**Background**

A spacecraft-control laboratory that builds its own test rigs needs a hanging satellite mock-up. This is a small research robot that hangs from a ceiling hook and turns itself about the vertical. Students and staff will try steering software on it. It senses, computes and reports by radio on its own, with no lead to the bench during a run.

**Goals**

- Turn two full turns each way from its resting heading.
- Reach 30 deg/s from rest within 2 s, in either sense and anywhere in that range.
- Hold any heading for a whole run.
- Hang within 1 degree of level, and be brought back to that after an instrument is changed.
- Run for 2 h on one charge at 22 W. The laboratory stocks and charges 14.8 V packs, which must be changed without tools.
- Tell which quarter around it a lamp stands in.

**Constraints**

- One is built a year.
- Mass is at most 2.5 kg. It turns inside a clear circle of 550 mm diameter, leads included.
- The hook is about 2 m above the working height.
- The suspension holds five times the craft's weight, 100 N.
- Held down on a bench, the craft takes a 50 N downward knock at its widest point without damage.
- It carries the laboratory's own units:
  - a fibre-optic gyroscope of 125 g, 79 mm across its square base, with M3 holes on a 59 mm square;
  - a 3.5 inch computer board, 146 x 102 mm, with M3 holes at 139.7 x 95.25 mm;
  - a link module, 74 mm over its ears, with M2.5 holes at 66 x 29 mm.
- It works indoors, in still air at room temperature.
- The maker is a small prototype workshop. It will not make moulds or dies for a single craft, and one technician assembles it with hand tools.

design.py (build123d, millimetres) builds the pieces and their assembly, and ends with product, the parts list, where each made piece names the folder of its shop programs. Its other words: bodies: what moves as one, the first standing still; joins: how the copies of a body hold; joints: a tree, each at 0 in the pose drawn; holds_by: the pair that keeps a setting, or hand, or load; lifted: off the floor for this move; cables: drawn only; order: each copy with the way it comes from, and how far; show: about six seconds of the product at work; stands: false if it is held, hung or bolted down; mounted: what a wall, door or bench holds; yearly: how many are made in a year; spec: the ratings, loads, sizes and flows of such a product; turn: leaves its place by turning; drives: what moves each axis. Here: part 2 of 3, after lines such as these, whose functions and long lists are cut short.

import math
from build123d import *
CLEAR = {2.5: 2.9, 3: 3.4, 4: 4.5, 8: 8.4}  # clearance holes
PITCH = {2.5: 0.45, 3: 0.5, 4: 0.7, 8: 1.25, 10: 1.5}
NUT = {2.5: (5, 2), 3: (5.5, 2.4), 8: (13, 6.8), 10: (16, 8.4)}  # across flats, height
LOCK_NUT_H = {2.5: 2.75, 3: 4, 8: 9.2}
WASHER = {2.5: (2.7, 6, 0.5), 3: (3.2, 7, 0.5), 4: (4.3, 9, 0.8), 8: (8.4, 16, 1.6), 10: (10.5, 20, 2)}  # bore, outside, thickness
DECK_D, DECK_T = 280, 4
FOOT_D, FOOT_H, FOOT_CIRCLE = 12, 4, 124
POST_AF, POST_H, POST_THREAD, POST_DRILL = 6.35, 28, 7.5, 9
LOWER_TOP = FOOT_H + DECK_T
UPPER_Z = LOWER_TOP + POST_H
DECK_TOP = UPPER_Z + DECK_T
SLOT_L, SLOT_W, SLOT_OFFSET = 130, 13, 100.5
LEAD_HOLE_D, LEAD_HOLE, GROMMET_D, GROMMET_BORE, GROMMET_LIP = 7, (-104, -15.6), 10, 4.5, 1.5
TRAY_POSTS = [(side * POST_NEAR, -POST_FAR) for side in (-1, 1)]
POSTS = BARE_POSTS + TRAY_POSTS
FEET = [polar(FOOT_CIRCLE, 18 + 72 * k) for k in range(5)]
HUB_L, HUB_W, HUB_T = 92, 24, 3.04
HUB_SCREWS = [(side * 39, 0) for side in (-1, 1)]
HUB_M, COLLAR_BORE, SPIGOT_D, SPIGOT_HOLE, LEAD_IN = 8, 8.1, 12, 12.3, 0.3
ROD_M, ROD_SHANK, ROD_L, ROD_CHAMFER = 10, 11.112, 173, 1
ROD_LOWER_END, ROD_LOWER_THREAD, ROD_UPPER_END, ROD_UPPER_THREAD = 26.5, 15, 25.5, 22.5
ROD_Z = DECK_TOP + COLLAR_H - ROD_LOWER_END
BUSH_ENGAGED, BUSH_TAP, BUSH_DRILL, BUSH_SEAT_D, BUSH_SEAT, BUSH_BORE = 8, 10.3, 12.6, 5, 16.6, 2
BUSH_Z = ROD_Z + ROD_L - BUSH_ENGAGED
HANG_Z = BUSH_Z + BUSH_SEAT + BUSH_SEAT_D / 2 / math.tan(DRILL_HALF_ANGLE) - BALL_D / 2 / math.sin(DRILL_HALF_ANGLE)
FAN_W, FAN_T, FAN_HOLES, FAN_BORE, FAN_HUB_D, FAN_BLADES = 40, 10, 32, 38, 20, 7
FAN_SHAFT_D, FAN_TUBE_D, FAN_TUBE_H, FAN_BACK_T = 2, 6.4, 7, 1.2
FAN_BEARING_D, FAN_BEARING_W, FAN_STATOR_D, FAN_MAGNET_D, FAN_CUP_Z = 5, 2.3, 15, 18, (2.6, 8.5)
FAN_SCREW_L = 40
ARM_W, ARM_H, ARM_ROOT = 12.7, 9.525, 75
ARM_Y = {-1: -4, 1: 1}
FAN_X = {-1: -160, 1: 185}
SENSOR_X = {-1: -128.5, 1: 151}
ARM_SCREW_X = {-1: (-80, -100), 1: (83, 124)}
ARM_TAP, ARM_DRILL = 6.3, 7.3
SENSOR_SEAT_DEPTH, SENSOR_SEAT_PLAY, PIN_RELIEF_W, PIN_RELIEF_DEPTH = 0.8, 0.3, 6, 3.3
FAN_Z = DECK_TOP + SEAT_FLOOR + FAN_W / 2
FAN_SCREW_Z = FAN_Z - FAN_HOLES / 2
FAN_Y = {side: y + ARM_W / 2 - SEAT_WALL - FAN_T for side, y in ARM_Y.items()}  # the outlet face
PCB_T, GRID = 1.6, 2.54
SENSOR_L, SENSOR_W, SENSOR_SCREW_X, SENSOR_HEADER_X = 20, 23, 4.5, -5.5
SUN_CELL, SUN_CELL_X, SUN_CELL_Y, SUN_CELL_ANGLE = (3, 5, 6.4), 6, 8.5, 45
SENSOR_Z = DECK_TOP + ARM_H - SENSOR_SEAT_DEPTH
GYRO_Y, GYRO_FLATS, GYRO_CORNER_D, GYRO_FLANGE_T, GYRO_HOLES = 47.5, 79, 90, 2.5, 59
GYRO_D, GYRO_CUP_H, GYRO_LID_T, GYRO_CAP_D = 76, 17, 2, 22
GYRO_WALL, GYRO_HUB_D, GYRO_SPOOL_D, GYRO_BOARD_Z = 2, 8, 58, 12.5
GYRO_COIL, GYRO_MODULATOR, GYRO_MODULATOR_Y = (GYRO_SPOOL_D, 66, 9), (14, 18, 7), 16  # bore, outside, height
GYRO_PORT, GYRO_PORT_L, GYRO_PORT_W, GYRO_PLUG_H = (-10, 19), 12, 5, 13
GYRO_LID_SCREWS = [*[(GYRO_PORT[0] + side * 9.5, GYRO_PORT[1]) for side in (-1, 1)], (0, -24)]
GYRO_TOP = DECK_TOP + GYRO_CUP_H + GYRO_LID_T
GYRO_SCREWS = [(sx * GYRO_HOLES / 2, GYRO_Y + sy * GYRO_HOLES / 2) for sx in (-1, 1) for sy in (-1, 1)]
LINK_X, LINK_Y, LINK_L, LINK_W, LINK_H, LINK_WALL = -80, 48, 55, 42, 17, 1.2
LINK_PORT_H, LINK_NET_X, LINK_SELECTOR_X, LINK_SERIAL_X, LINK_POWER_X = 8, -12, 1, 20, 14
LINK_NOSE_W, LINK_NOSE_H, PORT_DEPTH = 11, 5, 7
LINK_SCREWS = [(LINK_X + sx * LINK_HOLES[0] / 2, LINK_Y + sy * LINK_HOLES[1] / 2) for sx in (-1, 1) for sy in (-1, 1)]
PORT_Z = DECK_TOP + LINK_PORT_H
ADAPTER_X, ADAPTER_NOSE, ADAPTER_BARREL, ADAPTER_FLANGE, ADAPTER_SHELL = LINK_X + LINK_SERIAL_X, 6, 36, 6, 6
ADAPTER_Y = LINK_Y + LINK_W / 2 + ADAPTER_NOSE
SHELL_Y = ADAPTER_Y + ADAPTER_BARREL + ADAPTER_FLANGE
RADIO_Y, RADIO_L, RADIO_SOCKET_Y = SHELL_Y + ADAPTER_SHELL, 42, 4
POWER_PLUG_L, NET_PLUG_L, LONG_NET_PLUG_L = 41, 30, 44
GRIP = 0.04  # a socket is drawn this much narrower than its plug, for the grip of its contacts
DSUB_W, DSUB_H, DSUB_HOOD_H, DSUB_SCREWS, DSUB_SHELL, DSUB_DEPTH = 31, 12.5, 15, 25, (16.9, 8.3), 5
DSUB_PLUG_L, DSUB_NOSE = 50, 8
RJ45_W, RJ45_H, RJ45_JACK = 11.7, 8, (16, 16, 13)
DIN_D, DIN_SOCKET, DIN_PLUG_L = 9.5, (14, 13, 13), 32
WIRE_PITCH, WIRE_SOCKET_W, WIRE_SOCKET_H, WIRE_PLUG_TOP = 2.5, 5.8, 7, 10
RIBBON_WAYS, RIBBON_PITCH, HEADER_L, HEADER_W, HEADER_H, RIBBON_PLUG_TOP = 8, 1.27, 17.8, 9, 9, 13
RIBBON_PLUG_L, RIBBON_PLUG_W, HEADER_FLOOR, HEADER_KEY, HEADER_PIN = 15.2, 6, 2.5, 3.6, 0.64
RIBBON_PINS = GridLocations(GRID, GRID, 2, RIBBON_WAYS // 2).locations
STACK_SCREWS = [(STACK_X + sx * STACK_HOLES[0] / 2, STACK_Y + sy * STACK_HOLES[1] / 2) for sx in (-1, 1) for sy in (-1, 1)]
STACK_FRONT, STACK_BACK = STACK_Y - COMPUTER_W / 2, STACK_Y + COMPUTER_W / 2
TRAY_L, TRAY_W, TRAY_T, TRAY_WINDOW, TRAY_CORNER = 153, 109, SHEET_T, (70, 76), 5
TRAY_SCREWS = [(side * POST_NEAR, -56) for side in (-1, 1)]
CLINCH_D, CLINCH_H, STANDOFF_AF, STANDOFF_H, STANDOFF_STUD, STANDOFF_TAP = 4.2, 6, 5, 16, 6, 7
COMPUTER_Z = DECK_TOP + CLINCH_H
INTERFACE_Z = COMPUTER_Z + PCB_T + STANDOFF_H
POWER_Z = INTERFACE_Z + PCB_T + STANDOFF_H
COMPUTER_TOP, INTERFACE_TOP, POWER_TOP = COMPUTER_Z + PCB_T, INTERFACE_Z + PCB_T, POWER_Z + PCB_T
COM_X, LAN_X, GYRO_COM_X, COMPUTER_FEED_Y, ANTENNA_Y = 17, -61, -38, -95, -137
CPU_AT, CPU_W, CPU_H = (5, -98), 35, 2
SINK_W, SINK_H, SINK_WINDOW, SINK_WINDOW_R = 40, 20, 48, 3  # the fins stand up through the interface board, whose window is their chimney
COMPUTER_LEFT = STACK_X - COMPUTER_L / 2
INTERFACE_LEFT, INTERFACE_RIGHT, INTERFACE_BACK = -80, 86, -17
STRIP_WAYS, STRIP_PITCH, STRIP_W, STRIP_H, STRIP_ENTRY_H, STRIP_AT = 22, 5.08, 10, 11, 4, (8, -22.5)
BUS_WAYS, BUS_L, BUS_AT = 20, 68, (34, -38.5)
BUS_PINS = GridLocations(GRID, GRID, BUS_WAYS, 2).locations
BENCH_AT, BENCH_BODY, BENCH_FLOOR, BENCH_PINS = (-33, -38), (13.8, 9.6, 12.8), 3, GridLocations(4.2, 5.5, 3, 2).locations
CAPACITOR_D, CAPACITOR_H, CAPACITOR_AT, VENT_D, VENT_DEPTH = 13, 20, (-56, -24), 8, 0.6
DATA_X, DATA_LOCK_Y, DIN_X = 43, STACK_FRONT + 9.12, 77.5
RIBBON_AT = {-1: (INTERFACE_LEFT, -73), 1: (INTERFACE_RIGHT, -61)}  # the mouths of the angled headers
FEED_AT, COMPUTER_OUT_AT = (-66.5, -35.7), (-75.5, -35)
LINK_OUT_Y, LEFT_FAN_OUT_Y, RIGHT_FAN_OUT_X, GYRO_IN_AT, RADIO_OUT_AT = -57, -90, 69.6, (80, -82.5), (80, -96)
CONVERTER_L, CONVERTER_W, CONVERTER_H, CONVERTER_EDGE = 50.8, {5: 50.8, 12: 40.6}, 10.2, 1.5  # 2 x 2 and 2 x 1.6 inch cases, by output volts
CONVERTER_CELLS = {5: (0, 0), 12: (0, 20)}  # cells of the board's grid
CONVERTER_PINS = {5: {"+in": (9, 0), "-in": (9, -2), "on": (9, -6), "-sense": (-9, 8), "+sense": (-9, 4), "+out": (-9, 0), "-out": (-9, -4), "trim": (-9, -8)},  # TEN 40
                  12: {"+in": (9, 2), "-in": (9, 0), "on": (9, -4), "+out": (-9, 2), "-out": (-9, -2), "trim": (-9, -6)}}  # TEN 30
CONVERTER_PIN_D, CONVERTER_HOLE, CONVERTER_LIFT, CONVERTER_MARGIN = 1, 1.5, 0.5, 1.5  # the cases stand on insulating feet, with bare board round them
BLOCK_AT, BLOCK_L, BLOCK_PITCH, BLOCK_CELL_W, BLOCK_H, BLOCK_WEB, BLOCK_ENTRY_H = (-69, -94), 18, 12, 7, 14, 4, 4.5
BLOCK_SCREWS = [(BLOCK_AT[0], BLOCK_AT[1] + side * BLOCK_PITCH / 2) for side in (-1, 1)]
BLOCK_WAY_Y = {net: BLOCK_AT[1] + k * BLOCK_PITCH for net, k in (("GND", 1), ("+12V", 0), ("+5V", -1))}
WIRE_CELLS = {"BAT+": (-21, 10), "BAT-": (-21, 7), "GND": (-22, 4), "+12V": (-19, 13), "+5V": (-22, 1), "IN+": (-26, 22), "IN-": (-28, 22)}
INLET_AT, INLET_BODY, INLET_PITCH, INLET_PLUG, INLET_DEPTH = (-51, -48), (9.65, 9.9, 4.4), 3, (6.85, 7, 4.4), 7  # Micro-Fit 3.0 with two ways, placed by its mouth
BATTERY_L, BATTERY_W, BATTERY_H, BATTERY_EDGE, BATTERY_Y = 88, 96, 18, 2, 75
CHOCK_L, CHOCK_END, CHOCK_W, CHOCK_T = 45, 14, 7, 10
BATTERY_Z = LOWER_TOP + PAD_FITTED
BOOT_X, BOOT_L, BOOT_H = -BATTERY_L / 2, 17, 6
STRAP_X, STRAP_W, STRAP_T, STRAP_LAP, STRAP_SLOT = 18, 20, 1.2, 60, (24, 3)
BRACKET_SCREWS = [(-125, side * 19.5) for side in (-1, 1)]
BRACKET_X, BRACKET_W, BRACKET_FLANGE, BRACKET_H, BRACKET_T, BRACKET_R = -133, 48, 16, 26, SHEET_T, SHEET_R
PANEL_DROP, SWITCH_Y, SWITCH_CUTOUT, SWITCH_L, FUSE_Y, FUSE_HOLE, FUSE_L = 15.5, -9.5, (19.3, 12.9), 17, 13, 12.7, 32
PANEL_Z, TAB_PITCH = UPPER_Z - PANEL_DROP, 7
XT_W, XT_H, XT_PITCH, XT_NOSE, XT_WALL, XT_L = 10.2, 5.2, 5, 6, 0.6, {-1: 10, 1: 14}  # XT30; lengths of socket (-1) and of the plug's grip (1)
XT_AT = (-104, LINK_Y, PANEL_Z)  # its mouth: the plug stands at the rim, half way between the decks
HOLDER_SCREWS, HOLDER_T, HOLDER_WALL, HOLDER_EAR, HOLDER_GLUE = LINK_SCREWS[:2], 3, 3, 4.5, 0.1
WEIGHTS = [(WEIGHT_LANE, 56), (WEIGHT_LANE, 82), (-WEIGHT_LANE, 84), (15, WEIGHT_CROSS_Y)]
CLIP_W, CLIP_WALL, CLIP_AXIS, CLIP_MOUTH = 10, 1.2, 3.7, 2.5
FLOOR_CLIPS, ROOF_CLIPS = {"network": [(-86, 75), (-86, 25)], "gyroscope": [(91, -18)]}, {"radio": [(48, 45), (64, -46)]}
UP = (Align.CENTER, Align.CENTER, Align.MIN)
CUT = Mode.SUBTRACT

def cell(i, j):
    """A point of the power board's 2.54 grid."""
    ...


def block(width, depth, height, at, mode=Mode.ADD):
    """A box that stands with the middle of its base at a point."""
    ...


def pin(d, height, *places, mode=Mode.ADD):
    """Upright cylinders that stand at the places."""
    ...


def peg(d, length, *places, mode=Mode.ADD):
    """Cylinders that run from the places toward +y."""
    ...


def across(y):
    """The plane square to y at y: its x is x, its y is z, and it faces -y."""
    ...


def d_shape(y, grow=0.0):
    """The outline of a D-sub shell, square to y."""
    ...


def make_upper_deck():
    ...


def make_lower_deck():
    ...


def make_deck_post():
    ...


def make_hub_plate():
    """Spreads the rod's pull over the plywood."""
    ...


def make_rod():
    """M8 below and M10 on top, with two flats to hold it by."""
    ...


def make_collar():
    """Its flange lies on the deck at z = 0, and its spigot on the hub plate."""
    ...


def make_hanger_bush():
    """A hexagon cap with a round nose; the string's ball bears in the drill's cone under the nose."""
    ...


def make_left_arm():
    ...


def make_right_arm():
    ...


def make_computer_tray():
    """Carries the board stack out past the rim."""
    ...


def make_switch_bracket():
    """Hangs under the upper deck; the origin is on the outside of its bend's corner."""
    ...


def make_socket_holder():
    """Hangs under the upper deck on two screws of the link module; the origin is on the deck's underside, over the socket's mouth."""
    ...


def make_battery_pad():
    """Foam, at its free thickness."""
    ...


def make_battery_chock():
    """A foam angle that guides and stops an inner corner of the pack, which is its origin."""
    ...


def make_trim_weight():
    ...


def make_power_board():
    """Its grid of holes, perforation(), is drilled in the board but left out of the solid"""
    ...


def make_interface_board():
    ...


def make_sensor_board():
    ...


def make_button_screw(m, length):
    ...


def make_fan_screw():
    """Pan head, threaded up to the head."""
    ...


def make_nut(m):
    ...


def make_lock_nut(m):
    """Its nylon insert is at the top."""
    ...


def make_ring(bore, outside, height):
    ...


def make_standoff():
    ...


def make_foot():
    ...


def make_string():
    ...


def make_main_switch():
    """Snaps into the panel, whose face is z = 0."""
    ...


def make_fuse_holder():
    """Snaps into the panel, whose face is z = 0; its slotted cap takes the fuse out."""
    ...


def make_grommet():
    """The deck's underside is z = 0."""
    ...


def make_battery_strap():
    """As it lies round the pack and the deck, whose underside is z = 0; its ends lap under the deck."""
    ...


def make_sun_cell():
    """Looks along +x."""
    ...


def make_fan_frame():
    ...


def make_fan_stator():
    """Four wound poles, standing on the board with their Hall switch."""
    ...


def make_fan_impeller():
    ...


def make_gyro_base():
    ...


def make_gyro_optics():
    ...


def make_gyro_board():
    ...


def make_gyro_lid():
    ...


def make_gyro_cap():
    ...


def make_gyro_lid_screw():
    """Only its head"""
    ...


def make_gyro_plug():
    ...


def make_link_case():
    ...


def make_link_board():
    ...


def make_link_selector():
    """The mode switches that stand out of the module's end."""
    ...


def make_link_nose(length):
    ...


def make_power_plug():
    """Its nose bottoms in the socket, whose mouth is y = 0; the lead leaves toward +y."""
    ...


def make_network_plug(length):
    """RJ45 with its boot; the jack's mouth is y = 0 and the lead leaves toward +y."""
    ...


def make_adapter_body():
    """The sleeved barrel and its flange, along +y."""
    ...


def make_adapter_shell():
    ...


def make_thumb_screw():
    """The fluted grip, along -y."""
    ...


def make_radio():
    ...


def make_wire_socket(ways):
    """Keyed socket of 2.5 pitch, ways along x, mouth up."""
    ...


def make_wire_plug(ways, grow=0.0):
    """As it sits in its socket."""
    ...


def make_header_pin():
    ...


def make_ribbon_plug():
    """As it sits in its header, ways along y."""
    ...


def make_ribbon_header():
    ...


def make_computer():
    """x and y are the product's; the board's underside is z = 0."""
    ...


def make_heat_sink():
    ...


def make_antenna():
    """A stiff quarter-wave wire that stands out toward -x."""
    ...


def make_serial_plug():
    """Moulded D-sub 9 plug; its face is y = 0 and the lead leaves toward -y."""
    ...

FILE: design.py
def make_data_socket():
    """Angled D-sub 9 socket; y = 0 is the board's edge and z = 0 its axis."""
    with BuildPart() as socket:
        block(DSUB_W, DSUB_H, DSUB_H, (0, DSUB_H / 2, -DSUB_H / 2))
        extrude(d_shape(0, 0.8), amount=DSUB_NOSE)
        peg(4.8, DSUB_NOSE, *[(side * DSUB_SCREWS / 2, -DSUB_NOSE, 0) for side in (-1, 1)])
        extrude(d_shape(-DSUB_NOSE, -GRIP / 2), amount=-DSUB_DEPTH, mode=CUT)
    return socket.part


def make_din_plug(grow=0.0):
    """Mini-DIN plug; the socket's mouth is y = 0 and the lead leaves toward -y."""
    with BuildPart() as plug:
        with BuildSketch(across(-4)):
            RectangleRounded(14, 12, 3.5)
        extrude(amount=DIN_PLUG_L - 4)
        chamfer(plug.edges().group_by(Axis.Y)[0], 1.5)
        peg(DIN_D + grow, PORT_DEPTH + 4, (0, -4, 0))
        block(2, PORT_DEPTH, 1, (0, PORT_DEPTH / 2, DIN_D / 2 - 0.4))
    return plug.part


def make_din_socket():
    width, depth, height = DIN_SOCKET
    with BuildPart() as socket:
        block(width, depth, height, (0, depth / 2, -height / 2))
        add(make_din_plug(-GRIP), mode=CUT)
    return socket.part


def make_terminal_strip():
    """Screw terminals along x; the wires enter from +y."""
    length = STRIP_WAYS * STRIP_PITCH
    with BuildPart() as strip:
        with BuildSketch(Plane.YZ):
            Polygon((-STRIP_W / 2, 0), (STRIP_W / 2, 0), (STRIP_W / 2, 7), (STRIP_W / 2 - 2.5, STRIP_H), (1 - STRIP_W / 2, STRIP_H), (-STRIP_W / 2, 7), align=None)
        extrude(amount=length / 2, both=True)
        with GridLocations(STRIP_PITCH, 0, STRIP_WAYS, 1):
            pin(3.4, 3, (0, -0.8, STRIP_H - 2), mode=CUT)
            block(3, 6, 3.4, (0, STRIP_W / 2, STRIP_ENTRY_H - 1.7), CUT)
    return strip.part


def make_bus_header():
    """Forty ways, with a latch at each end."""
    shroud = BUS_WAYS * GRID + 7.6
    with BuildPart() as header:
        block(BUS_L, HEADER_W, HEADER_H, (0, 0, 0))
        block(shroud - 2.4, HEADER_W - 2.4, HEADER_H, (0, 0, HEADER_FLOOR), CUT)
        block(4.2, HEADER_W / 2, HEADER_H, (0, -HEADER_W / 2, HEADER_FLOOR), CUT)
        with Locations(*BUS_PINS):
            add(make_header_pin(), mode=CUT)
        with Locations((0, 0, HEADER_H)), GridLocations(BUS_L - 4, 0, 2, 1):
            Box(4, 5, 4, align=UP)
    return header.part


def make_bench_socket():
    """Its latch is toward +y, away from the power board."""
    with BuildPart() as socket:
        block(*BENCH_BODY, (0, 0, 0))
        block(3.4, 1.4, 3, (0, BENCH_BODY[1] / 2 + 0.7, BENCH_BODY[2] - 3))
        with Locations((0, 0, BENCH_FLOOR)), Locations(*BENCH_PINS):
            Box(3.6, 3.6, 10, align=UP, mode=CUT)
    return socket.part


def make_capacitor():
    with BuildPart() as can:
        pin(CAPACITOR_D, CAPACITOR_H, (0, 0, 0))
        fillet(can.edges().sort_by(Axis.Z)[-1], 1.2)
        pin(VENT_D, VENT_DEPTH, (0, 0, CAPACITOR_H - VENT_DEPTH), mode=CUT)
    return can.part


def make_capacitor_vent():
    with BuildPart() as vent:
        pin(VENT_D, 0.4, (0, 0, 0))
        block(6, 0.5, 1, (0, 0, 0.2), CUT)
        block(0.5, 6, 1, (0, 0, 0.2), CUT)
    return vent.part


def make_converter(volts):
    """A potted metal case on its feet and pins."""
    width = CONVERTER_W[volts]
    with BuildPart() as converter:
        with BuildSketch(Plane.XY.offset(CONVERTER_LIFT)):
            RectangleRounded(CONVERTER_L, width, CONVERTER_EDGE + 0.5)
        extrude(amount=CONVERTER_H)
        fillet(converter.edges().group_by(Axis.Z)[-1], CONVERTER_EDGE)
        with GridLocations(CONVERTER_L - 16, width - 6, 2, 2):
            Cylinder(1.5, CONVERTER_LIFT, align=UP)
        pin(CONVERTER_PIN_D, PCB_T + 1.5 + CONVERTER_LIFT, *[(i * GRID, j * GRID, -PCB_T - 1.5) for i, j in CONVERTER_PINS[volts].values()])
    return converter.part


def make_inlet_plug(grow=0.0):
    """The socket's mouth is y = 0 and the board z = 0; two keyed sleeves go in, the latch hooks on top, and the leads leave toward +y."""
    width, length, height = INLET_PLUG
    with BuildPart() as plug:
        block(width, length, height, (0, length / 2, 0))
        with BuildSketch(across(0)) as sleeves:
            with Locations((0, height / 2)), GridLocations(INLET_PITCH, 0, 2, 1):
                Rectangle(2.5 + grow, 2.5 + grow)
            chamfer(sleeves.vertices().group_by(Axis.Y)[-1].sort_by(Axis.X)[:2], 0.6)
        extrude(amount=INLET_DEPTH)
        block(2.6, 2, 1.4, (0, 2, height))
        block(2.6, length + 4, 1, (0, (length - 4) / 2, height + 1.4))
    return plug.part


def make_inlet_socket():
    width, length, height = INLET_BODY
    with BuildPart() as socket:
        block(width, length, height, (0, -length / 2, 0))
        block(1.4, 1.4, 1.2, (0, -1.5, height))
        add(make_inlet_plug(-GRIP), mode=CUT)
    return socket.part


def make_terminal_block():
    """Three through terminals side by side; the wires run along x."""
    with BuildPart() as terminal:
        block(BLOCK_L - 8, 2 * BLOCK_PITCH, BLOCK_WEB, (0, 0, 0))
        with GridLocations(0, BLOCK_PITCH, 1, 3):
            Box(BLOCK_L, BLOCK_CELL_W, 2 * BLOCK_ENTRY_H, align=UP)
            with GridLocations(BLOCK_L / 2, 0, 2, 1):
                pin(BLOCK_CELL_W - 0.6, BLOCK_H, (0, 0, 0))
                pin(4.2, BLOCK_H, (0, 0, BLOCK_ENTRY_H), mode=CUT)
            with Locations((0, 0, BLOCK_ENTRY_H)):
                Cylinder(2.4, BLOCK_L, rotation=(0, 90, 0), mode=CUT)
        with GridLocations(0, BLOCK_PITCH, 1, 2):
            Hole(CLEAR[2.5] / 2)
    return terminal.part


def make_terminal_insert():
    """The brass barrel with its two clamp screws, about its own axis."""
    with BuildPart() as insert:
        Cylinder(2.4, BLOCK_L - 4, rotation=(0, 90, 0))
        with GridLocations(BLOCK_L / 2, 0, 2, 1):
            pin(4, 7.5, (0, 0, 0))
            block(0.7, 4, 1, (0, 0, 6.7), CUT)
        Cylinder(1.7, BLOCK_L, rotation=(0, 90, 0), mode=CUT)
    return insert.part


def make_battery():
    with BuildPart() as battery:
        block(BATTERY_L, BATTERY_W, BATTERY_H, (0, 0, 0))
        fillet(battery.edges(), BATTERY_EDGE)
    return battery.part


def make_battery_boot():
    """Where the leads leave the pack, toward -x."""
    with BuildPart() as boot:
        with BuildSketch():
            Polygon((0, -5.5), (BOOT_L - 2, -3), (BOOT_L, 0), (BOOT_L - 2, 3), (0, 5.5), align=None)
        extrude(amount=BOOT_H)
        chamfer(boot.edges().group_by(Axis.Z)[-1], 1)
    return boot.part


def keyed_nose(grow=0.0):
    """The XT30's section, square to y; two cut corners key it."""
    with BuildSketch(across(0)) as nose:
        Rectangle(XT_W - 2 * XT_WALL + grow, XT_H - 2 * XT_WALL + grow)
        chamfer(nose.vertices().group_by(Axis.X)[-1], 2 * XT_WALL)
    return nose.sketch


def make_battery_socket():
    """Its mouth is y = 0, and opens toward +y."""
    with BuildPart() as socket:
        block(XT_W, XT_L[-1], XT_H, (0, -XT_L[-1] / 2, -XT_H / 2))
        extrude(keyed_nose(-GRIP), amount=XT_NOSE, mode=CUT)
    return socket.part


def make_battery_plug():
    """Its hood is ribbed for finger and thumb."""
    with BuildPart() as plug:
        block(XT_W, XT_L[1], XT_H, (0, XT_L[1] / 2, -XT_H / 2))
        with Locations((0, XT_L[1] - 5, 0)), GridLocations(0, 3, 1, 4):
            Box(XT_W + 1.6, 1, XT_H + 1.6)
        extrude(keyed_nose(), amount=XT_NOSE)
    return plug.part


def make_cable_clip():
    """The cable runs along y, and snaps in from above."""
    with BuildPart() as clip:
        with BuildSketch(Plane.XZ):
            Rectangle(CLIP_W, CLIP_WALL, align=(Align.CENTER, Align.MIN))
            with Locations((0, CLIP_AXIS)):
                Circle(CLIP_AXIS - CLIP_WALL / 4)
                Circle(CLIP_AXIS - CLIP_WALL, mode=CUT)
                Rectangle(CLIP_MOUTH, CLIP_AXIS, align=(Align.CENTER, Align.MIN), mode=CUT)
        extrude(amount=CLIP_W / 2, both=True)
    return clip.part


# ---------------------------------------------------------------- places

SIDES = (-1, 1)
FLIP = Rot(180, 0, 0)
TO_BACK, TO_FRONT, TO_LEFT = Rot(-90, 0, 0), Rot(90, 0, 0), Rot(0, -90, 0) * Rot(0, 0, 90)  # where a piece's z points
QUARTER, HALF = Rot(0, 0, 90), Rot(0, 0, 180)
FANS = [Pos(FAN_X[side], FAN_Y[side], FAN_Z) * TO_BACK for side in SIDES]
FAN_SCREWS = [(FAN_X[side] + k * FAN_HOLES / 2, side) for side in SIDES for k in SIDES]
ARM_SCREWS = [(x, ARM_Y[side]) for side in SIDES for x in ARM_SCREW_X[side]]
GYRO = Pos(0, GYRO_Y, DECK_TOP)
LINK = Pos(LINK_X, LINK_Y, DECK_TOP)
COM_Z, DATA_Z = COMPUTER_TOP + DSUB_H / 2, INTERFACE_TOP + DSUB_H / 2
LAN_Z, DIN_Z = COMPUTER_TOP + RJ45_JACK[2] / 2, INTERFACE_TOP + DIN_SOCKET[2] / 2
SENSORS = [Pos(SENSOR_X[side], ARM_Y[side], SENSOR_Z) * Rot(0, 0, 90 - 90 * side) for side in SIDES]
RIBBON_HEADERS = [sensor * Pos(SENSOR_HEADER_X, 0, PCB_T) for sensor in SENSORS]
RIBBON_HEADERS += [Pos(*RIBBON_AT[side], INTERFACE_TOP + HEADER_W / 2) * Rot(0, 0, 90 - 90 * side) * Rot(0, 90, 0) * Pos(0, 0, -HEADER_H) for side in SIDES]
FEED = Pos(*FEED_AT, INTERFACE_TOP) * QUARTER
COMPUTER_OUT = Pos(*COMPUTER_OUT_AT, INTERFACE_TOP) * QUARTER
GYRO_IN = Pos(*GYRO_IN_AT, INTERFACE_Z) * QUARTER * FLIP
RADIO_OUT = Pos(*RADIO_OUT_AT, INTERFACE_Z) * QUARTER * FLIP
LINK_OUT, LEFT_FAN_OUT = (Pos(INTERFACE_LEFT + WIRE_SOCKET_H, y, INTERFACE_TOP + WIRE_SOCKET_W / 2) * TO_LEFT * HALF for y in (LINK_OUT_Y, LEFT_FAN_OUT_Y))
RIGHT_FAN_OUT = Pos(RIGHT_FAN_OUT_X, INTERFACE_BACK - WIRE_SOCKET_H, INTERFACE_TOP + WIRE_SOCKET_W / 2) * TO_BACK
COMPUTER_FEED = Pos(COMPUTER_LEFT + WIRE_SOCKET_H, COMPUTER_FEED_Y, COMPUTER_TOP + WIRE_SOCKET_W / 2) * TO_LEFT * HALF
GYRO_COM = Pos(GYRO_COM_X, STACK_FRONT + WIRE_SOCKET_H, COMPUTER_TOP + WIRE_SOCKET_W / 2) * TO_FRONT * HALF
# Each job has its own number of ways, so that no plug fits a socket of another voltage: 5 V units, fans, computer's supply, gyroscope, both rails, serial port
WIRE_PLUGS = {2: [LINK_OUT, RADIO_OUT], 3: [LEFT_FAN_OUT, RIGHT_FAN_OUT], 4: [COMPUTER_OUT, COMPUTER_FEED], 5: [GYRO_IN], 6: [FEED], 9: [GYRO_COM]}
XT = Pos(*XT_AT) * QUARTER
INLET = Pos(*INLET_AT, POWER_TOP)
UNDER_DECK = [(*at, UPPER_Z - HOLDER_T * (at in HOLDER_SCREWS)) for at in LINK_SCREWS + TRAY_SCREWS]  # M2.5 screws with a washer and nut under the upper deck

if __name__ == "__main__":
    m25x6, m25x10, m25x12 = (make_button_screw(2.5, length) for length in (6, 10, 12))
    m3x6, m3x8, m3x10, m4x12 = (make_button_screw(m, length) for m, length in ((3, 6), (3, 8), (3, 10), (4, 12)))
    nut, washer = {m: make_nut(m) for m in NUT}, {m: make_ring(*WASHER[m]) for m in WASHER}
    lock_nut, clip = {m: make_lock_nut(m) for m in LOCK_NUT_H}, make_cable_clip()
    thick = {m: WASHER[m][2] for m in WASHER}
    post, strap, weight, foot, standoff, clinch = make_deck_post(), make_battery_strap(), make_trim_weight(), make_foot(), make_standoff(), make_ring(3, CLINCH_D, CLINCH_H)
    chock, header_pin, sun_cell = make_battery_chock(), make_header_pin(), make_sun_cell()
    frame, stator, impeller, fan_screw = make_fan_frame(), make_fan_stator(), make_fan_impeller(), make_fan_screw()
    bearing, magnet = make_ring(FAN_SHAFT_D, FAN_BEARING_D, FAN_BEARING_W), make_ring(FAN_STATOR_D + 0.6, FAN_MAGNET_D, 4.5)
    sensor_board, header, ribbon_plug, serial_plug = make_sensor_board(), make_ribbon_header(), make_ribbon_plug(), make_serial_plug()
    socket, plug = {n: make_wire_socket(n) for n in WIRE_PLUGS}, {n: make_wire_plug(n) for n in WIRE_PLUGS}
    lid_screw, thumb_screw, insert, bench_pin = make_gyro_lid_screw(), make_thumb_screw(), make_terminal_insert(), make_ring(1.2, 2.8, 9)
    assembly = Compound(children=[
        Pos(0, 0, HANG_Z) * make_string(),  # String-1
        Pos(0, 0, BUSH_Z) * make_hanger_bush(),  # Hanger bush-1
        Pos(0, 0, ROD_Z) * make_rod(),  # Rod-1
        Pos(0, 0, DECK_TOP) * make_collar(),  # Collar-1
        Pos(0, 0, BUSH_Z - thick[ROD_M]) * washer[ROD_M],  # Rod washer-1
        Pos(0, 0, BUSH_Z - thick[ROD_M] - NUT[ROD_M][1]) * nut[ROD_M],  # Rod nut-1
        Pos(0, 0, UPPER_Z - HUB_T - thick[HUB_M]) * washer[HUB_M],  # Hub washer-1
        Pos(0, 0, UPPER_Z - HUB_T - thick[HUB_M]) * FLIP * lock_nut[HUB_M],  # Hub nut-1
        Pos(0, 0, UPPER_Z) * make_upper_deck(),  # Upper deck-1
        Pos(0, 0, UPPER_Z - HUB_T) * make_hub_plate(),  # Hub plate-1
        *[Pos(*at, DECK_TOP) * m3x8 for at in HUB_SCREWS],  # Hub screw
        *[Pos(*at, LOWER_TOP) * post for at in POSTS],  # Deck post
        *[Pos(*at, DECK_TOP + TRAY_T * (at in TRAY_POSTS)) * m25x10 for at in POSTS],  # Upper post screw
        Pos(0, 0, FOOT_H) * make_lower_deck(),  # Lower deck-1
        *[Pos(*at, FOOT_H - thick[2.5]) * washer[2.5] for at in POSTS],  # Floor washer
        *[Pos(*at, FOOT_H - thick[2.5]) * FLIP * m25x10 for at in POSTS],  # Lower post screw
        *[Pos(*at, FOOT_H) * foot for at in FEET],  # Foot

        Pos(0, BATTERY_Y, LOWER_TOP) * make_battery_pad(),  # Battery pad-1
        *[Pos(side * BATTERY_L / 2, BATTERY_Y - BATTERY_W / 2, z) * Rot(0, 90 - 90 * side, 0) * chock for side, z in zip(SIDES, (LOWER_TOP + CHOCK_T, LOWER_TOP))],  # Battery chock
        Pos(0, BATTERY_Y, BATTERY_Z) * make_battery(),  # Battery-1
        Pos(BOOT_X, SLOT_OFFSET, BATTERY_Z + BATTERY_H) * make_battery_boot(),  # Battery boot-1
        *[Pos(side * STRAP_X, BATTERY_Y, FOOT_H) * strap for side in SIDES],  # Battery strap
        Pos(*XT_AT[:2], UPPER_Z) * make_socket_holder(),  # Socket holder-1
        XT * make_battery_socket(),  # Battery socket-1
        XT * make_battery_plug(),  # Battery plug-1
        Pos(*LEAD_HOLE, UPPER_Z) * make_grommet(),  # Grommet-1
        *[Pos(*at, LOWER_TOP) * clip for places in FLOOR_CLIPS.values() for at in places],  # Cable clip
        *[Pos(*at, UPPER_Z) * FLIP * clip for at in ROOF_CLIPS["radio"]],  # Radio clip
        *[Pos(*at, LOWER_TOP) * weight for at in WEIGHTS],  # Trim weight
        *[Pos(*at, FOOT_H - thick[4]) * washer[4] for at in WEIGHTS],  # Weight washer
        *[Pos(*at, FOOT_H - thick[4]) * FLIP * m4x12 for at in WEIGHTS],  # Weight screw
        Pos(BRACKET_X, 0, UPPER_Z) * make_switch_bracket(),  # Switch bracket-1
        *[Pos(*at, DECK_TOP) * m25x10 for at in BRACKET_SCREWS],  # Bracket screw
        *[Pos(*at, UPPER_Z - BRACKET_T) * FLIP * lock_nut[2.5] for at in BRACKET_SCREWS],  # Bracket nut
        Pos(BRACKET_X, SWITCH_Y, PANEL_Z) * TO_LEFT * make_main_switch(),  # Main switch-1
        Pos(BRACKET_X, FUSE_Y, PANEL_Z) * TO_LEFT * make_fuse_holder(),  # Fuse holder-1

        Pos(0, ARM_Y[-1], DECK_TOP) * make_left_arm(),  # Left arm-1
        Pos(0, ARM_Y[1], DECK_TOP) * make_right_arm(),  # Right arm-1
        *[Pos(*at, UPPER_Z - thick[3]) * washer[3] for at in ARM_SCREWS],  # Arm washer
        *[Pos(*at, UPPER_Z - thick[3]) * FLIP * m3x10 for at in ARM_SCREWS],  # Arm screw
        *[fan * frame for fan in FANS],  # Fan frame
        *[fan * stator for fan in FANS],  # Fan stator
        *[fan * Pos(0, 0, z) * bearing for fan in FANS for z in (FAN_BACK_T, FAN_TUBE_H - FAN_BEARING_W)],  # Fan bearing
        *[fan * impeller for fan in FANS],  # Fan impeller
        *[fan * Pos(0, 0, FAN_CUP_Z[0]) * magnet for fan in FANS],  # Fan magnet
        *[Pos(x, FAN_Y[side], FAN_SCREW_Z) * TO_FRONT * fan_screw for x, side in FAN_SCREWS],  # Fan screw
        *[Pos(x, ARM_Y[side] + ARM_W / 2, FAN_SCREW_Z) * TO_BACK * lock_nut[3] for x, side in FAN_SCREWS],  # Fan nut
        *[sensor * sensor_board for sensor in SENSORS],  # Sensor board
        *[sensor * Pos(SENSOR_SCREW_X, 0, PCB_T) * m25x6 for sensor in SENSORS],  # Sensor screw
        *[sensor * Pos(SUN_CELL_X, k * SUN_CELL_Y, PCB_T) * Rot(0, 0, k * SUN_CELL_ANGLE) * sun_cell for sensor in SENSORS for k in SIDES],  # Sun cell
        *[place * header for place in RIBBON_HEADERS],  # Ribbon header
        *[place * at * header_pin for place in RIBBON_HEADERS for at in RIBBON_PINS],  # Ribbon contact
        *[place * ribbon_plug for place in RIBBON_HEADERS],  # Ribbon plug

        GYRO * make_gyro_base(),  # Gyro base-1
        GYRO * Pos(0, 0, GYRO_WALL) * make_ring(*GYRO_COIL),  # Gyro coil-1
        GYRO * Pos(0, GYRO_MODULATOR_Y, GYRO_WALL) * make_ring(*GYRO_MODULATOR),  # Gyro modulator-1
        GYRO * Pos(0, 0, GYRO_WALL) * make_gyro_optics(),  # Gyro optics-1
        GYRO * Pos(0, 0, GYRO_BOARD_Z) * make_gyro_board(),  # Gyro board-1
        GYRO * Pos(0, 0, GYRO_CUP_H) * make_gyro_lid(),  # Gyro lid-1
        Pos(0, GYRO_Y, GYRO_TOP) * make_gyro_cap(),  # Gyro cap-1
        *[Pos(x, GYRO_Y + y, GYRO_TOP) * lid_screw for x, y in GYRO_LID_SCREWS],  # Gyro lid screw
        Pos(GYRO_PORT[0], GYRO_Y + GYRO_PORT[1], GYRO_TOP) * make_gyro_plug(),  # Gyro plug-1
        *[Pos(*at, DECK_TOP + GYRO_FLANGE_T) * m3x10 for at in GYRO_SCREWS],  # Gyro screw
        *[Pos(*at, UPPER_Z - thick[3]) * washer[3] for at in GYRO_SCREWS],  # Gyro washer
        *[Pos(*at, UPPER_Z - thick[3] - NUT[3][1]) * nut[3] for at in GYRO_SCREWS],  # Gyro nut

        LINK * make_link_case(),  # Link case-1
        LINK * make_link_board(),  # Link board-1
        LINK * Pos(LINK_SELECTOR_X, LINK_W / 2, LINK_PORT_H) * make_link_selector(),  # Link selector-1
        *[Pos(*at, DECK_TOP + LINK_WALL) * m25x10 for at in LINK_SCREWS if at not in HOLDER_SCREWS],  # Link screw
        *[Pos(*at, DECK_TOP + LINK_WALL) * m25x12 for at in HOLDER_SCREWS],  # Holder screw
        *[Pos(x, y, z - thick[2.5]) * washer[2.5] for x, y, z in UNDER_DECK],  # Deck washer
        *[Pos(x, y, z - thick[2.5]) * FLIP * lock_nut[2.5] for x, y, z in UNDER_DECK],  # Deck nut
        LINK * Pos(LINK_POWER_X, -LINK_W / 2, LINK_PORT_H) * HALF * make_power_plug(),  # Power plug-1
        LINK * Pos(LINK_NET_X, LINK_W / 2, LINK_PORT_H) * make_network_plug(NET_PLUG_L),  # Network plug-1
        Pos(ADAPTER_X, LINK_Y + LINK_W / 2, PORT_Z) * make_link_nose(ADAPTER_NOSE),  # Adapter nose-1
        Pos(ADAPTER_X, ADAPTER_Y, PORT_Z) * make_adapter_body(),  # Adapter body-1
        Pos(ADAPTER_X, SHELL_Y, PORT_Z) * make_adapter_shell(),  # Adapter shell-1
        *[Pos(ADAPTER_X + side * DSUB_SCREWS / 2, ADAPTER_Y + ADAPTER_BARREL, PORT_Z) * thumb_screw for side in SIDES],  # Adapter thumb screw
        Pos(ADAPTER_X, RADIO_Y, PORT_Z) * make_radio(),  # Radio-1

        Pos(0, 0, DECK_TOP) * make_computer_tray(),  # Computer tray-1
        *[Pos(*at, DECK_TOP) * clinch for at in STACK_SCREWS],  # Tray standoff
        *[Pos(*at, DECK_TOP + TRAY_T) * m25x10 for at in TRAY_SCREWS],  # Tray screw
        Pos(0, 0, COMPUTER_Z) * make_computer(),  # Computer-1
        Pos(*CPU_AT, COMPUTER_TOP + CPU_H) * make_heat_sink(),  # Computer heat sink-1
        COMPUTER_FEED * socket[4],  # Computer socket-1
        GYRO_COM * socket[9],  # Computer serial socket-1
        GYRO_COM * plug[9],  # Nine-way plug-1
        Pos(COMPUTER_LEFT, ANTENNA_Y, COMPUTER_Z + PCB_T / 2) * make_antenna(),  # Computer antenna-1
        Pos(LAN_X, STACK_FRONT, LAN_Z) * HALF * make_network_plug(LONG_NET_PLUG_L),  # Long network plug-1
        *[place * serial_plug for place in (Pos(COM_X, STACK_FRONT, COM_Z), Pos(DATA_X, STACK_FRONT - DSUB_NOSE, DATA_Z))],  # Serial plug
        *[Pos(*at, z) * standoff for z in (COMPUTER_TOP, INTERFACE_TOP) for at in STACK_SCREWS],  # Standoff

        Pos(0, 0, INTERFACE_Z) * make_interface_board(),  # Interface board-1
        Pos(*STRIP_AT, INTERFACE_TOP) * make_terminal_strip(),  # Terminal strip-1
        Pos(*BUS_AT, INTERFACE_TOP) * make_bus_header(),  # Bus header-1
        *[Pos(*BUS_AT, INTERFACE_TOP) * at * header_pin for at in BUS_PINS],  # Bus contact
        Pos(*BENCH_AT, INTERFACE_TOP) * make_bench_socket(),  # Bench socket-1
        *[Pos(*BENCH_AT, INTERFACE_TOP + BENCH_FLOOR) * at * bench_pin for at in BENCH_PINS],  # Bench contact
        Pos(*CAPACITOR_AT, INTERFACE_TOP) * make_capacitor(),  # Capacitor-1
        Pos(*CAPACITOR_AT, INTERFACE_TOP + CAPACITOR_H - VENT_DEPTH) * make_capacitor_vent(),  # Capacitor vent-1
        Pos(DATA_X, STACK_FRONT, DATA_Z) * make_data_socket(),  # Data socket-1
        Pos(DIN_X, STACK_FRONT, DIN_Z) * make_din_socket(),  # Command socket-1
        Pos(DIN_X, STACK_FRONT, DIN_Z) * make_din_plug(),  # Command plug-1
        FEED * socket[6],  # Six-way socket-1
        FEED * plug[6],  # Six-way plug-1
        GYRO_IN * socket[5],  # Five-way socket-1
        GYRO_IN * plug[5],  # Five-way plug-1
        COMPUTER_OUT * socket[4],  # Four-way socket-1
        *[place * plug[4] for place in WIRE_PLUGS[4]],  # Four-way plug
        *[place * socket[3] for place in WIRE_PLUGS[3]],  # Three-way socket
        *[place * plug[3] for place in WIRE_PLUGS[3]],  # Three-way plug
        *[place * socket[2] for place in WIRE_PLUGS[2]],  # Two-way socket
        *[place * plug[2] for place in WIRE_PLUGS[2]],  # Two-way plug

        Pos(0, 0, POWER_Z) * make_power_board(),  # Power board-1
        *[Pos(*at, POWER_TOP) * m3x6 for at in STACK_SCREWS],  # Stack screw
        Pos(*cell(*CONVERTER_CELLS[5]), POWER_TOP) * make_converter(5),  # Logic converter-1
        Pos(*cell(*CONVERTER_CELLS[12]), POWER_TOP) * make_converter(12),  # Fan converter-1
        INLET * make_inlet_socket(),  # Inlet socket-1
        INLET * make_inlet_plug(),  # Inlet plug-1
        Pos(*BLOCK_AT, POWER_TOP) * make_terminal_block(),  # Terminal block-1

        *[Pos(BLOCK_AT[0], y, POWER_TOP + BLOCK_ENTRY_H) * insert for y in BLOCK_WAY_Y.values()],  # Terminal insert
        *[Pos(*at, POWER_TOP + BLOCK_WEB) * m25x10 for at in BLOCK_SCREWS],  # Block screw
        *[Pos(*at, POWER_Z) * FLIP * lock_nut[2.5] for at in BLOCK_SCREWS],  # Block nut
    ])

# ---------------------------------------------------------------- product


def every(name, last, first=1):
    return [f"{name}-{k}" for k in range(first, last + 1)]


def made(folder, material, finish, **more):
    return {"folder": folder, "material": material, "finish": finish, **more}


def unit(name, finish, material, grams, **more):
    return {"bought": name, "finish": finish, "material": material, "grams": grams, **more}


def thread(male, m, start, end, x=0.0):
    return {"male": male, "d": m, "pitch": PITCH[m], "from": [x, 0, start], "to": [x, 0, end]}


def arm_threads(side):
    return [thread(False, 3, 0, ARM_TAP, x) for x in ARM_SCREW_X[side]] + [thread(False, 2.5, ARM_H - SENSOR_SEAT_DEPTH, 0, SENSOR_X[side] + side * SENSOR_SCREW_X)]


def put(copies, way, travel=40):
    return {"put": [copies] if isinstance(copies, str) else copies, "from": list(way), "travel": travel}


ABOVE, BELOW, FRONT, BACK, LEFT, RIGHT = (0, 0, 1), (0, 0, -1), (0, -1, 0), (0, 1, 0), (-1, 0, 0), (1, 0, 0)
BLACK, PALE, WHITE, GREY, GREEN, SAGE, STEEL = "#18181a plastic", "#b9b8b2 plastic", "#e4e2da plastic", "#77787a plastic", "#5d7562 plastic", "#8fa08f plastic", "zinc steel"
FAN = "axial fan 40 x 40 x 10, 12 V 3 W, 13000 rpm, brushless motor on ball bearings"
GYROSCOPE = "fibre-optic gyroscope, single axis, 5 V 1.5 W, RS-232"
MODULE = "serial device server with mounting ears, 5 V 1.5 W"
ADAPTER = "serial adapter with D-sub 9 end"
COMPUTER = "single-board computer, 3.5 inch form, 5 V 8 W"
PACK = "lithium polymer battery 4S 14.8 V 3.3 Ah with protection board (10 A), balancer and thermistor"
BUS, BENCH, BLOCK, CAPACITOR = "latching box header 2 x 20, 2.54 pitch", "Mini-Fit header 2 x 3, 9 A", "terminal block, 3 ways, 12 pitch, 16 A", "electrolytic capacitor 2200 uF 25 V"
BOX_HEADER = "box header 2 x 4, 2.54 pitch"
HEADER_PARTS = {k: [f"Ribbon header-{k}", *every("Ribbon contact", k * RIBBON_WAYS, (k - 1) * RIBBON_WAYS + 1)] for k in (1, 2, 3, 4)}
FAN_PARTS = [[f"Fan frame-{k}", f"Fan stator-{k}", *every("Fan bearing", 2 * k, 2 * k - 1), f"Fan impeller-{k}", f"Fan magnet-{k}"] for k in (1, 2)]
GYRO_PARTS = [f"Gyro {part}-1" for part in ("base", "coil", "modulator", "optics", "board", "lid", "cap")] + every("Gyro lid screw", 3)
BOARD_SOCKETS = ["Terminal strip-1", "Bus header-1", "Bench socket-1", "Capacitor-1", "Data socket-1", "Command socket-1", "Six-way socket-1",
                 "Ribbon header-3", "Ribbon header-4", "Five-way socket-1", "Four-way socket-1", *every("Three-way socket", 2), *every("Two-way socket", 2)]
CLIP_COPIES = every("Cable clip", sum(map(len, FLOOR_CLIPS.values())))
SUN_CELLS = {k: every("Sun cell", 2 * k, 2 * k - 1) for k in (1, 2)}
PLUGGED = [("Battery plug-1", "Battery socket-1"), ("Inlet plug-1", "Inlet socket-1"), ("Gyro plug-1", "Gyro lid-1"), ("Power plug-1", "Link board-1"), ("Network plug-1", "Link board-1"),
           ("Adapter nose-1", "Link board-1"), ("Radio-1", "Adapter shell-1"), ("Long network plug-1", "Computer-1"), ("Serial plug-1", "Computer-1"), ("Serial plug-2", "Data socket-1"),
           ("Command plug-1", "Command socket-1"), ("Four-way plug-2", "Computer socket-1"), ("Nine-way plug-1", "Computer serial socket-1"),
           *zip(every("Ribbon plug", 4), every("Ribbon header", 4)),
           *[(f"{word}-way plug-{k}", f"{word}-way socket-{k}") for word, k in (("Two", 1), ("Two", 2), ("Three", 1), ("Three", 2), ("Four", 1), ("Five", 1), ("Six", 1))]]

PIECES = {
    "Upper deck": made("upper_deck", "plywood", "maple"),
    "Lower deck": made("lower_deck", "plywood", "maple"),
    "Deck post": made("deck_post", "aluminium 6061-T6", "aluminium", threads=[thread(False, 2.5, 0, POST_THREAD), thread(False, 2.5, POST_H, POST_H - POST_THREAD)]),
    "Hub plate": made("hub_plate", "aluminium 5052-H32", "aluminium"),
    "Rod": made("rod", "free-cutting steel 11SMnPb30", STEEL, threads=[thread(True, HUB_M, 0, ROD_LOWER_THREAD), thread(True, ROD_M, ROD_L, ROD_L - ROD_UPPER_THREAD)]),
    "Collar": made("collar", "aluminium 6061-T6", "aluminium"),
    "Hanger bush": made("hanger_bush", "brass C360", "nickel", threads=[thread(False, ROD_M, 0, BUSH_TAP)]),
    "Left arm": made("left_arm", "aluminium 6061-T6", "dark grey anodised", threads=arm_threads(-1)),
    "Right arm": made("right_arm", "aluminium 6061-T6", "dark grey anodised", threads=arm_threads(1)),
    "Computer tray": made("computer_tray", "aluminium 5052-H32", "aluminium"),
    "Switch bracket": made("switch_bracket", "aluminium 5052-H32", "aluminium"),
    "Socket holder": made("socket_holder", "PA12", WHITE),
    "Battery pad": made("battery_pad", "foam", "black foam"),
    "Battery chock": made("battery_chock", "foam", "black foam"),
    "Trim weight": made("trim_weight", "free-cutting steel 11SMnPb30", STEEL),
    "Power board": made("power_board", "FR4", GREEN),
    "Interface board": made("interface_board", "FR4", GREEN),
    "Sensor board": made("sensor_board", "FR4", GREEN),

    "String": unit("braided stainless steel line 0.8 mm x 2 m with swaged ball end and thimble eye, 400 N", "stainless steel", "stainless steel 304", 0.6),
    "Fan frame": unit(FAN, BLACK, "PBT-GF30", 7),
    "Fan stator": unit(FAN, "copper", "copper", 4),
    "Fan bearing": unit(FAN, "steel", "bearing steel 100Cr6", 0.2),
    "Fan impeller": unit(FAN, BLACK, "PBT-GF30", 2.5),
    "Fan magnet": unit(FAN, "blackened steel", "ferrite", 2),
    "Gyro base": unit(GYROSCOPE, "black anodised", "aluminium 6061-T6", 55),
    "Gyro coil": unit(GYROSCOPE, "#d9b45a plastic", "glass", 14),
    "Gyro modulator": unit(GYROSCOPE, WHITE, "ceramic", 5),
    "Gyro optics": unit(GYROSCOPE, "brass", "brass C260", 10),
    "Gyro board": unit(GYROSCOPE, GREEN, "FR4", 16),
    "Gyro lid": unit(GYROSCOPE, "black anodised", "aluminium 6061-T6", 24),
    "Gyro cap": unit(GYROSCOPE, "aluminium", "aluminium 6061-T6", 1.2),
    "Gyro lid screw": unit(GYROSCOPE, STEEL, "stainless steel 304", 0.04),
    "Gyro plug": unit("moulded micro-D plug", BLACK, "PVC", 4),
    "Link case": unit(MODULE, "#6b6d70 paint", "aluminium 6063-T6", 38),
    "Link board": unit(MODULE, GREEN, "FR4", 20),
    "Link selector": unit(MODULE, WHITE, "PBT-GF30", 1),
    "Power plug": unit("moulded power plug, 2 A", BLACK, "PVC", 7),
    "Network plug": unit("RJ45 plug with boot", WHITE, "PC", 3),
    "Long network plug": unit("RJ45 plug with long boot", GREY, "PC", 4),
    "Adapter nose": unit(ADAPTER, "nickel", "steel DC01", 2),
    "Adapter body": unit(ADAPTER, BLACK, "PVC", 11),
    "Adapter shell": unit(ADAPTER, "nickel", "steel DC01", 5),
    "Adapter thumb screw": unit(ADAPTER, "nickel", "brass C360", 2),
    "Radio": unit("Bluetooth serial radio with D-sub 9 socket, 5 V 0.4 W", PALE, "ABS", 22),
    "Computer": unit(COMPUTER, GREEN, "FR4", 125),
    "Computer heat sink": unit(f"heat sink {SINK_W} x {SINK_W} x {SINK_H}, 7.5 K/W in still air", "black anodised", "aluminium 6063-T6", 34),
    "Computer socket": unit(COMPUTER, WHITE, "PA6", 0.5),
    "Computer serial socket": unit(COMPUTER, WHITE, "PA6", 1.1),
    "Computer antenna": unit(COMPUTER, WHITE, "copper", 0.4),
    "Serial plug": unit("moulded D-sub 9 plug with thumb screws", PALE, "PVC", 18),
    "Command plug": unit("mini-DIN 6 plug", PALE, "PVC", 7),
    "Command socket": unit("mini-DIN 6 socket, angled", "nickel", "brass C260", 4),
    "Data socket": unit("D-sub 9 socket, angled", "nickel", "brass C260", 8),
    "Terminal strip": unit(f"screw terminal strip, {STRIP_WAYS} ways, 5.08 pitch, 10 A", SAGE, "PA6", 27.5),
    "Bus header": unit(BUS, GREY, "PBT-GF30", 6),
    "Bus contact": unit(BUS, "nickel", "brass C260", 0.03),
    "Bench socket": unit(BENCH, BLACK, "PA6", 1.5),
    "Bench contact": unit(BENCH, "nickel", "brass C260", 0.2),
    "Capacitor": unit(CAPACITOR, BLACK, "aluminium 1050-H14", 4),
    "Capacitor vent": unit(CAPACITOR, "aluminium", "aluminium 1050-H14", 0.1),
    "Ribbon header": unit(BOX_HEADER, BLACK, "PBT-GF30", 0.9),
    "Ribbon contact": unit(BOX_HEADER, "brass", "brass C260", 0.03),
    "Ribbon plug": unit("keyed ribbon plug 2 x 4", PALE, "PBT-GF30", 1.2),
    **{f"{word}-way {half}": unit(f"XH {half}, {ways} ways, 3 A", SAGE if ways == 3 else WHITE, "PA6", 0.12 * ways)
       for ways, word in enumerate(("Two", "Three", "Four", "Five", "Six"), 2) for half in ("socket", "plug")},
    "Nine-way plug": unit("XH plug, 9 ways, 3 A", WHITE, "PA6", 1.1),
    "Inlet socket": unit("Micro-Fit 3.0 header, angled, 2 ways, 5 A", GREY, "PA6", 0.7),
    "Inlet plug": unit("Micro-Fit 3.0 latching plug, 2 ways, 5 A", PALE, "PA6", 0.6),
    "Sun cell": unit("side-looking photodiode BPW46", "clear", "PC", 0.2),
    "Logic converter": unit("DC-DC converter TEN 40-1211, 9 to 18 V in, 5 V 8 A out", "#55575a paint", "copper", 60),
    "Fan converter": unit("DC-DC converter TEN 30-2412WI, 10 to 40 V in, 12 V 2.5 A out", "#55575a paint", "copper", 48),
    "Terminal block": unit(BLOCK, "#c9c9c0 plastic", "PA6", 4),
    "Terminal insert": unit(BLOCK, "nickel", "brass C360", 2),
    "Battery": unit(PACK, "#c8c8c4 plastic", "PVC", 315),
    "Battery boot": unit(PACK, BLACK, "PVC", 1),
    "Battery socket": unit("XT30 socket, 15 A", "#d8b02a plastic", "PA6", 1),
    "Battery plug": unit("XT30 plug with hood, 15 A", "#d8b02a plastic", "PA6", 1.5),
    "Battery strap": unit(f"hook-and-loop strap {STRAP_W} x 320", "light grey fabric", "fabric", 4, flexible=True),
    "Grommet": unit(f"rubber grommet for a {LEAD_HOLE_D} hole in a {DECK_T} panel", "black rubber", "rubber", 0.3),
    "Fuse holder": unit("snap-in panel fuse holder with 5 x 20 fuse T4 A, 1500 A breaking", BLACK, "PA6", 5),
    **{name: unit("self-adhesive cable clip for 3 to 5 mm", WHITE, "PA6", 0.3) for name in ("Cable clip", "Radio clip")},
    "Main switch": unit("snap-in rocker switch 21 x 15, 10 A", BLACK, "PA6", 4),
    "Fan screw": unit(f"pan head screw DIN 7985 M3 x {FAN_SCREW_L}, threaded to the head", STEEL, "stainless steel 304", 2.2, threads=[thread(True, 3, 0, -FAN_SCREW_L)]),
    "Standoff": unit(f"hexagon standoff M3 x {STANDOFF_H}, {STANDOFF_AF} across flats, male and female", "nickel", "brass C360", 2.8,
                     threads=[thread(True, 3, 0, -STANDOFF_STUD), thread(False, 3, STANDOFF_H, STANDOFF_H - STANDOFF_TAP)]),
    **{name: {"bought": standard, **({"finish": STEEL} if standard.startswith("ISO") else {})} for standard, names in {
        "ISO7380 M2.5x6": ["Sensor screw"],
        "ISO7380 M2.5x10": ["Upper post screw", "Lower post screw", "Bracket screw", "Link screw", "Tray screw", "Block screw"],
        "ISO7380 M2.5x12": ["Holder screw"],
        "ISO7380 M3x6": ["Stack screw"],
        "ISO7380 M3x8": ["Hub screw"],
        "ISO7380 M3x10": ["Arm screw", "Gyro screw"],
        "ISO7380 M4x12": ["Weight screw"],
        "ISO10511 M2.5": ["Bracket nut", "Deck nut", "Block nut"],
        "ISO10511 M3": ["Fan nut"],
        "ISO7040 M8": ["Hub nut"],
        "ISO4032 M3": ["Gyro nut"],
        "ISO4032 M10": ["Rod nut"],
        "ISO7089 M2.5": ["Floor washer", "Deck washer"],
        "ISO7089 M3": ["Arm washer", "Gyro washer"],
        "ISO7089 M4": ["Weight washer"],
        "ISO7089 M8": ["Hub washer"],
        "ISO7089 M10": ["Rod washer"],
        f"STANDOFF M3x{CLINCH_H}": ["Tray standoff"],
        f"FOOT {FOOT_D}x{FOOT_H}": ["Foot"],
    }.items() for name in names},
}

# Screws in tapped holes, and the gyroscope's nuts, go in with a removable threadlocker; the weights' screws stay dry, and the hanger bush is locked by its nut.
ORDER = [
    {"put": ["Upper deck-1"]},
    put(GYRO_PARTS, ABOVE), put(every("Gyro screw", 4), ABOVE), put(every("Gyro washer", 4), BELOW), put(every("Gyro nut", 4), BELOW),
    put(["Link case-1", "Link board-1", "Link selector-1"], ABOVE), put(every("Link screw", 2) + every("Holder screw", 2), ABOVE), put("Power plug-1", FRONT),
    {"group": "holder", "steps": [{"put": ["Socket holder-1"]}, put("Battery socket-1", RIGHT)]}, put("@holder", BELOW),
    {"group": "tray", "steps": [{"put": ["Computer tray-1"]}, put(every("Tray standoff", 4), BELOW)]},
    put("@tray", ABOVE), put(every("Tray screw", 2), ABOVE), put(every("Deck washer", 6), BELOW), put(every("Deck nut", 6), BELOW),
    put("Switch bracket-1", BELOW), put(every("Bracket screw", 2), ABOVE), put(every("Bracket nut", 2), BELOW),
    put(["Fuse holder-1", "Main switch-1"], LEFT), put("Grommet-1", ABOVE), put(every("Radio clip", 2), BELOW),
    put(["Left arm-1", "Right arm-1"], ABOVE), put(every("Arm washer", 4), BELOW), put(every("Arm screw", 4), BELOW),
    put("Hub plate-1", BELOW), put(every("Hub screw", 2), ABOVE),
    put("Collar-1", ABOVE), put("Rod-1", ABOVE, 60), put("Hub washer-1", BELOW), put("Hub nut-1", BELOW),
    put(every("Deck post", len(POSTS)), BELOW), put(every("Upper post screw", len(POSTS)), ABOVE),
    {"group": "floor", "steps": [
        {"put": ["Lower deck-1"]}, put("Battery pad-1", ABOVE), put(every("Battery chock", 2), ABOVE), put(CLIP_COPIES, ABOVE),
        put(every("Trim weight", len(WEIGHTS)), ABOVE), put(every("Weight washer", len(WEIGHTS)), BELOW), put(every("Weight screw", len(WEIGHTS)), BELOW),
        put(every("Foot", len(FEET)), BELOW)]},
    put("@floor", BELOW, 60), put(every("Floor washer", len(POSTS)), BELOW), put(every("Lower post screw", len(POSTS)), BELOW),
    put(["Computer-1", "Computer antenna-1", "Computer socket-1", "Computer serial socket-1"], ABOVE), put("Computer heat sink-1", ABOVE), put(every("Standoff", 4), ABOVE),
    {"group": "interface", "steps": [
        {"put": ["Interface board-1"]},
        put(["Terminal strip-1", "Data socket-1", "Command socket-1", "Six-way socket-1", "Four-way socket-1", *every("Three-way socket", 2), "Two-way socket-1"], ABOVE),
        put(HEADER_PARTS[3], ABOVE), put(HEADER_PARTS[4], ABOVE), put(["Bus header-1", *every("Bus contact", len(BUS_PINS))], ABOVE),
        put(["Bench socket-1", *every("Bench contact", 6)], ABOVE), put(["Capacitor-1", "Capacitor vent-1"], ABOVE),
        put(["Five-way socket-1", "Two-way socket-2"], BELOW)]},
    put("@interface", ABOVE), put(every("Standoff", 8, 5), ABOVE),
    {"group": "power", "steps": [
        {"put": ["Power board-1"]}, put(["Logic converter-1", "Fan converter-1", "Inlet socket-1"], ABOVE), put(["Terminal block-1", *every("Terminal insert", 3)], ABOVE),
        put(every("Block screw", 2), ABOVE), put(every("Block nut", 2), BELOW)]},
    put("@power", ABOVE), put(every("Stack screw", 4), ABOVE),
    *[step for k in (1, 2) for step in (
        {"group": f"sensor {k}", "steps": [{"put": [f"Sensor board-{k}"]}, put(HEADER_PARTS[k], ABOVE), put(SUN_CELLS[k], ABOVE)]},
        put(f"@sensor {k}", ABOVE), put(f"Sensor screw-{k}", ABOVE), put(FAN_PARTS[k - 1], FRONT))],
    put(every("Fan screw", 4), FRONT, 45), put(every("Fan nut", 4), BACK),
    put(["Gyro plug-1", "Six-way plug-1", "Four-way plug-1", *every("Ribbon plug", 2)], ABOVE),
    put(["Four-way plug-2", "Ribbon plug-3", "Three-way plug-1", "Two-way plug-1"], LEFT, 15), put("Ribbon plug-4", RIGHT, 15), put(["Three-way plug-2", "Inlet plug-1"], BACK, 10),
    {"put": ["Five-way plug-1", "Two-way plug-2"], "path": [[0, 0, -7], [60, 0, 0]]},
    put([*every("Serial plug", 2), "Command plug-1", "Long network plug-1", "Nine-way plug-1"], FRONT),
    put("Network plug-1", BACK), put(["Adapter nose-1", "Adapter body-1", "Adapter shell-1", *every("Adapter thumb screw", 2)], BACK), put("Radio-1", BACK),
    put("Rod nut-1", ABOVE), put("Rod washer-1", ABOVE),
    {"group": "hanger", "steps": [{"put": ["Hanger bush-1"]}, put("String-1", BELOW, 70)]}, put("@hanger", ABOVE),
    put(["Battery-1", "Battery boot-1"], BACK, 120), {"put": every("Battery strap", 2), "in_place": "threaded"}, put("Battery plug-1", LEFT),
]


def heading(points, k):
    """The way a cable runs at its k-th point: along the circle through that point and its neighbours."""
    before, here, after = (Vector(points[min(max(j, 0), len(points) - 1)]) for j in (k - 1, k, k + 1))
    back, on = here - before, after - here
    if back.length == 0 or on.length == 0:
        return (back + on).normalized()
    return (back.normalized() * on.length + on.normalized() * back.length).normalized()


def cable(d, finish, start, points, end):
    """A cable from one terminal to another; a terminal is a point and the way that leads out of it."""
    line = [start[0], *points, end[0]]
    ways = [Vector(start[1]), *(heading(line, k) for k in range(1, len(line) - 1)), -Vector(end[1])]
    digits = lambda v: [round(c, 2) for c in Vector(v)]
    return {"d": d, "finish": finish, "through": [["body", digits(p), digits(w)] for p, w in zip(line, ways)]}


def pole(place, ways=1, k=0):
    """Where the k-th wire leaves a wire plug."""
    return (place * Pos((k - (ways - 1) / 2) * WIRE_PITCH, 0, WIRE_PLUG_TOP)).position, Plane(place).z_dir


def pad(net):
    """A wire's hole in the power board."""
    return (*cell(*WIRE_CELLS[net]), POWER_TOP), ABOVE


def way_in(net, side, dy=0.0, dz=0.0):
    """A mouth of the terminal block: side -1 is the outer one."""
    return (BLOCK_AT[0] + side * (BLOCK_L / 2 - 2), BLOCK_WAY_Y[net] + dy, POWER_TOP + BLOCK_ENTRY_H + dz), (side, 0, 0)


def ribbon(start, stations, end):
    """Eight cores side by side from one header to another, pin 1 to pin 1; each station is a point and the way across the ribbon there, toward pin 1."""
    core = lambda point, wide, k: Vector(point) + Vector(wide).normalized() * (k - (RIBBON_WAYS - 1) / 2) * RIBBON_PITCH
    plug = lambda header, k: (core((header * Pos(0, 0, RIBBON_PLUG_TOP)).position, Plane(header).y_dir, k), Plane(header).z_dir)
    return [cable(RIBBON_PITCH, RIBBON_GREY, plug(start, k), [core(*s, k) for s in stations], plug(end, k)) for k in range(RIBBON_WAYS)]


def switch_tab(side):
    return (BRACKET_X + SWITCH_L, SWITCH_Y + side * TAB_PITCH / 2, PANEL_Z), RIGHT


def fuse_tab(side):
    return (BRACKET_X + FUSE_L, FUSE_Y + side * TAB_PITCH / 2, PANEL_Z), RIGHT


def inlet_pole(sign):
    return (INLET_AT[0] + sign * INLET_PITCH / 2, INLET_AT[1] + INLET_PLUG[1], POWER_TOP + INLET_PLUG[2] / 2), BACK
